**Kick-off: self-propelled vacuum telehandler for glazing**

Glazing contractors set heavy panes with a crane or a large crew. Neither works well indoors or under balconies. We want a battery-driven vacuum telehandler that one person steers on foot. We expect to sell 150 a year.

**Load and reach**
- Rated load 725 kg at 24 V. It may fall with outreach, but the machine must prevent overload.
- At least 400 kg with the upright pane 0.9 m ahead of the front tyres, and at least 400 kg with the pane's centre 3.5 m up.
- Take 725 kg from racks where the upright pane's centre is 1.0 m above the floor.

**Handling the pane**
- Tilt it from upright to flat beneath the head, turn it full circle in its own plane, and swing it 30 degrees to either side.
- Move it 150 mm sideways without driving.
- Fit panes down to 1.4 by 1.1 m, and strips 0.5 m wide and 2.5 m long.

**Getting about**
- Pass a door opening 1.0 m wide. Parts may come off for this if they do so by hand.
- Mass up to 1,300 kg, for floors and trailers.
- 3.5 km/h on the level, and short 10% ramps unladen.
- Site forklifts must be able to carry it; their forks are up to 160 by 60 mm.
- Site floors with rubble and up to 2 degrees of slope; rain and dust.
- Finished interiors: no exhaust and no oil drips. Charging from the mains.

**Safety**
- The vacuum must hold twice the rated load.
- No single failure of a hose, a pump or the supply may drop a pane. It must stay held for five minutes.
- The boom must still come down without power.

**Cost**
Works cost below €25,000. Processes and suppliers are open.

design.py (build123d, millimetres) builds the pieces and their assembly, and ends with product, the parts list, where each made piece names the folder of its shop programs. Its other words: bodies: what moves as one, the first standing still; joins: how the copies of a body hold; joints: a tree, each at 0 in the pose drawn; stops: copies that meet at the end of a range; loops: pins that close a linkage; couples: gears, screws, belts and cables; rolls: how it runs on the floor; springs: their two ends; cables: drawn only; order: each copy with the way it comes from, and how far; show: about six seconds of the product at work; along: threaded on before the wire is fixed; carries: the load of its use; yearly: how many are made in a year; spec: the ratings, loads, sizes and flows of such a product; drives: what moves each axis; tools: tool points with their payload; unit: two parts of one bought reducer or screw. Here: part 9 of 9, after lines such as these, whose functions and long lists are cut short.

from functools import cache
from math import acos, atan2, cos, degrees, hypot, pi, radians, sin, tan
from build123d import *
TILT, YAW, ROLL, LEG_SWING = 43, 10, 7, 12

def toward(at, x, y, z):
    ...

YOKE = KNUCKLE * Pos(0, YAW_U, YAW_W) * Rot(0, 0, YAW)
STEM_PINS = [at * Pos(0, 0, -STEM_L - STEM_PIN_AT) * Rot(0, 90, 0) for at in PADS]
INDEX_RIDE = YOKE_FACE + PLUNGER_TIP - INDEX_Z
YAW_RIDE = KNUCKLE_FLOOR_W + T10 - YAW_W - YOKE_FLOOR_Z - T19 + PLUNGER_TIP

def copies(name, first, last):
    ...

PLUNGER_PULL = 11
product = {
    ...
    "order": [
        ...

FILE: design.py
        {"group": "pad 2", "steps": [
            {"put": ["Pad plate-2"]},
            {"put": ["Pad rubber-2"], "from": toward(YOKE, 0, 1, 0), "travel": 15},
            {"put": ["Elbow-2"], "from": toward(YOKE, 0, -1, 0), "travel": 15},
            {"group": "mount 2", "steps": [
                {"put": ["Pad mount-2"]},
                {"put": ["Pad stem-2"], "from": toward(YOKE, 0, -1, 0), "travel": 15},
            ]},
            {"put": ["@mount 2"], "from": toward(YOKE, 0, -1, 0), "travel": 10},
            {"put": copies("Cap screw M8x16", 6, 8), "from": toward(YOKE, 0, -1, 0), "travel": 25},
        ]},
        {"put": ["@pad 2"], "from": toward(YOKE, 0, 1, 0), "travel": 170},
        {"put": ["Washer M20-6"], "from": toward(YOKE, 0, -1, 0), "travel": 25},
        {"put": ["Detent pin-2"], "from": toward(STEM_PINS[1], 0, 0, 1), "travel": 35},
        {"group": "pad 3", "steps": [
            {"put": ["Pad plate-3"]},
            {"put": ["Pad rubber-3"], "from": toward(YOKE, 0, 1, 0), "travel": 15},
            {"put": ["Elbow-3"], "from": toward(YOKE, 0, -1, 0), "travel": 15},
            {"group": "mount 3", "steps": [
                {"put": ["Pad mount-3"]},
                {"put": ["Pad stem-3"], "from": toward(YOKE, 0, -1, 0), "travel": 15},
            ]},
            {"put": ["@mount 3"], "from": toward(YOKE, 0, -1, 0), "travel": 10},
            {"put": copies("Cap screw M8x16", 9, 11), "from": toward(YOKE, 0, -1, 0), "travel": 25},
        ]},
        {"put": ["@pad 3"], "from": toward(YOKE, 0, 1, 0), "travel": 170},
        {"put": ["Washer M20-7"], "from": toward(YOKE, 0, -1, 0), "travel": 25},
        {"put": ["Detent pin-3"], "from": toward(STEM_PINS[2], 0, 0, 1), "travel": 35},
        {"group": "pad 4", "steps": [
            {"put": ["Pad plate-4"]},
            {"put": ["Pad rubber-4"], "from": toward(YOKE, 0, 1, 0), "travel": 15},
            {"put": ["Elbow-4"], "from": toward(YOKE, 0, -1, 0), "travel": 15},
            {"group": "mount 4", "steps": [
                {"put": ["Pad mount-4"]},
                {"put": ["Pad stem-4"], "from": toward(YOKE, 0, -1, 0), "travel": 15},
            ]},
            {"put": ["@mount 4"], "from": toward(YOKE, 0, -1, 0), "travel": 10},
            {"put": copies("Cap screw M8x16", 12, 14), "from": toward(YOKE, 0, -1, 0), "travel": 25},
        ]},
        {"put": ["@pad 4"], "from": toward(YOKE, 0, 1, 0), "travel": 170},
        {"put": ["Washer M20-8"], "from": toward(YOKE, 0, -1, 0), "travel": 25},
        {"put": ["Detent pin-4"], "from": toward(STEM_PINS[3], 0, 0, 1), "travel": 35},
    ],
    "show": [
        {"move": {"tilt": -TILT, "telescope": -450, "lift": -8}, "seconds": 1.2},
        {"move": {"roll": 500, "telescope": -200}, "seconds": 1},
        {"move": {"lift": 40, "tilt": -TILT - 40, "telescope": 200, "side-shift": 150}, "seconds": 1.8},
        {"move": {"rotation lock": PLUNGER_PULL - INDEX_RIDE, "yaw lock": PLUNGER_PULL - YAW_RIDE}, "seconds": 0.2},
        {"move": {"rotation": 90 - ROLL, "yaw": -50, "steering": 30}, "seconds": 1.3},
        {"move": {"rotation": 0, "yaw": 0, "steering": 0}, "seconds": 1},
        {"move": {"rotation lock": 0, "yaw lock": 0}, "seconds": 0.2},
        {"move": {"lift": 0, "tilt": 0, "telescope": 0, "side-shift": 0, "roll": 0}, "seconds": 1.5},
    ],
}
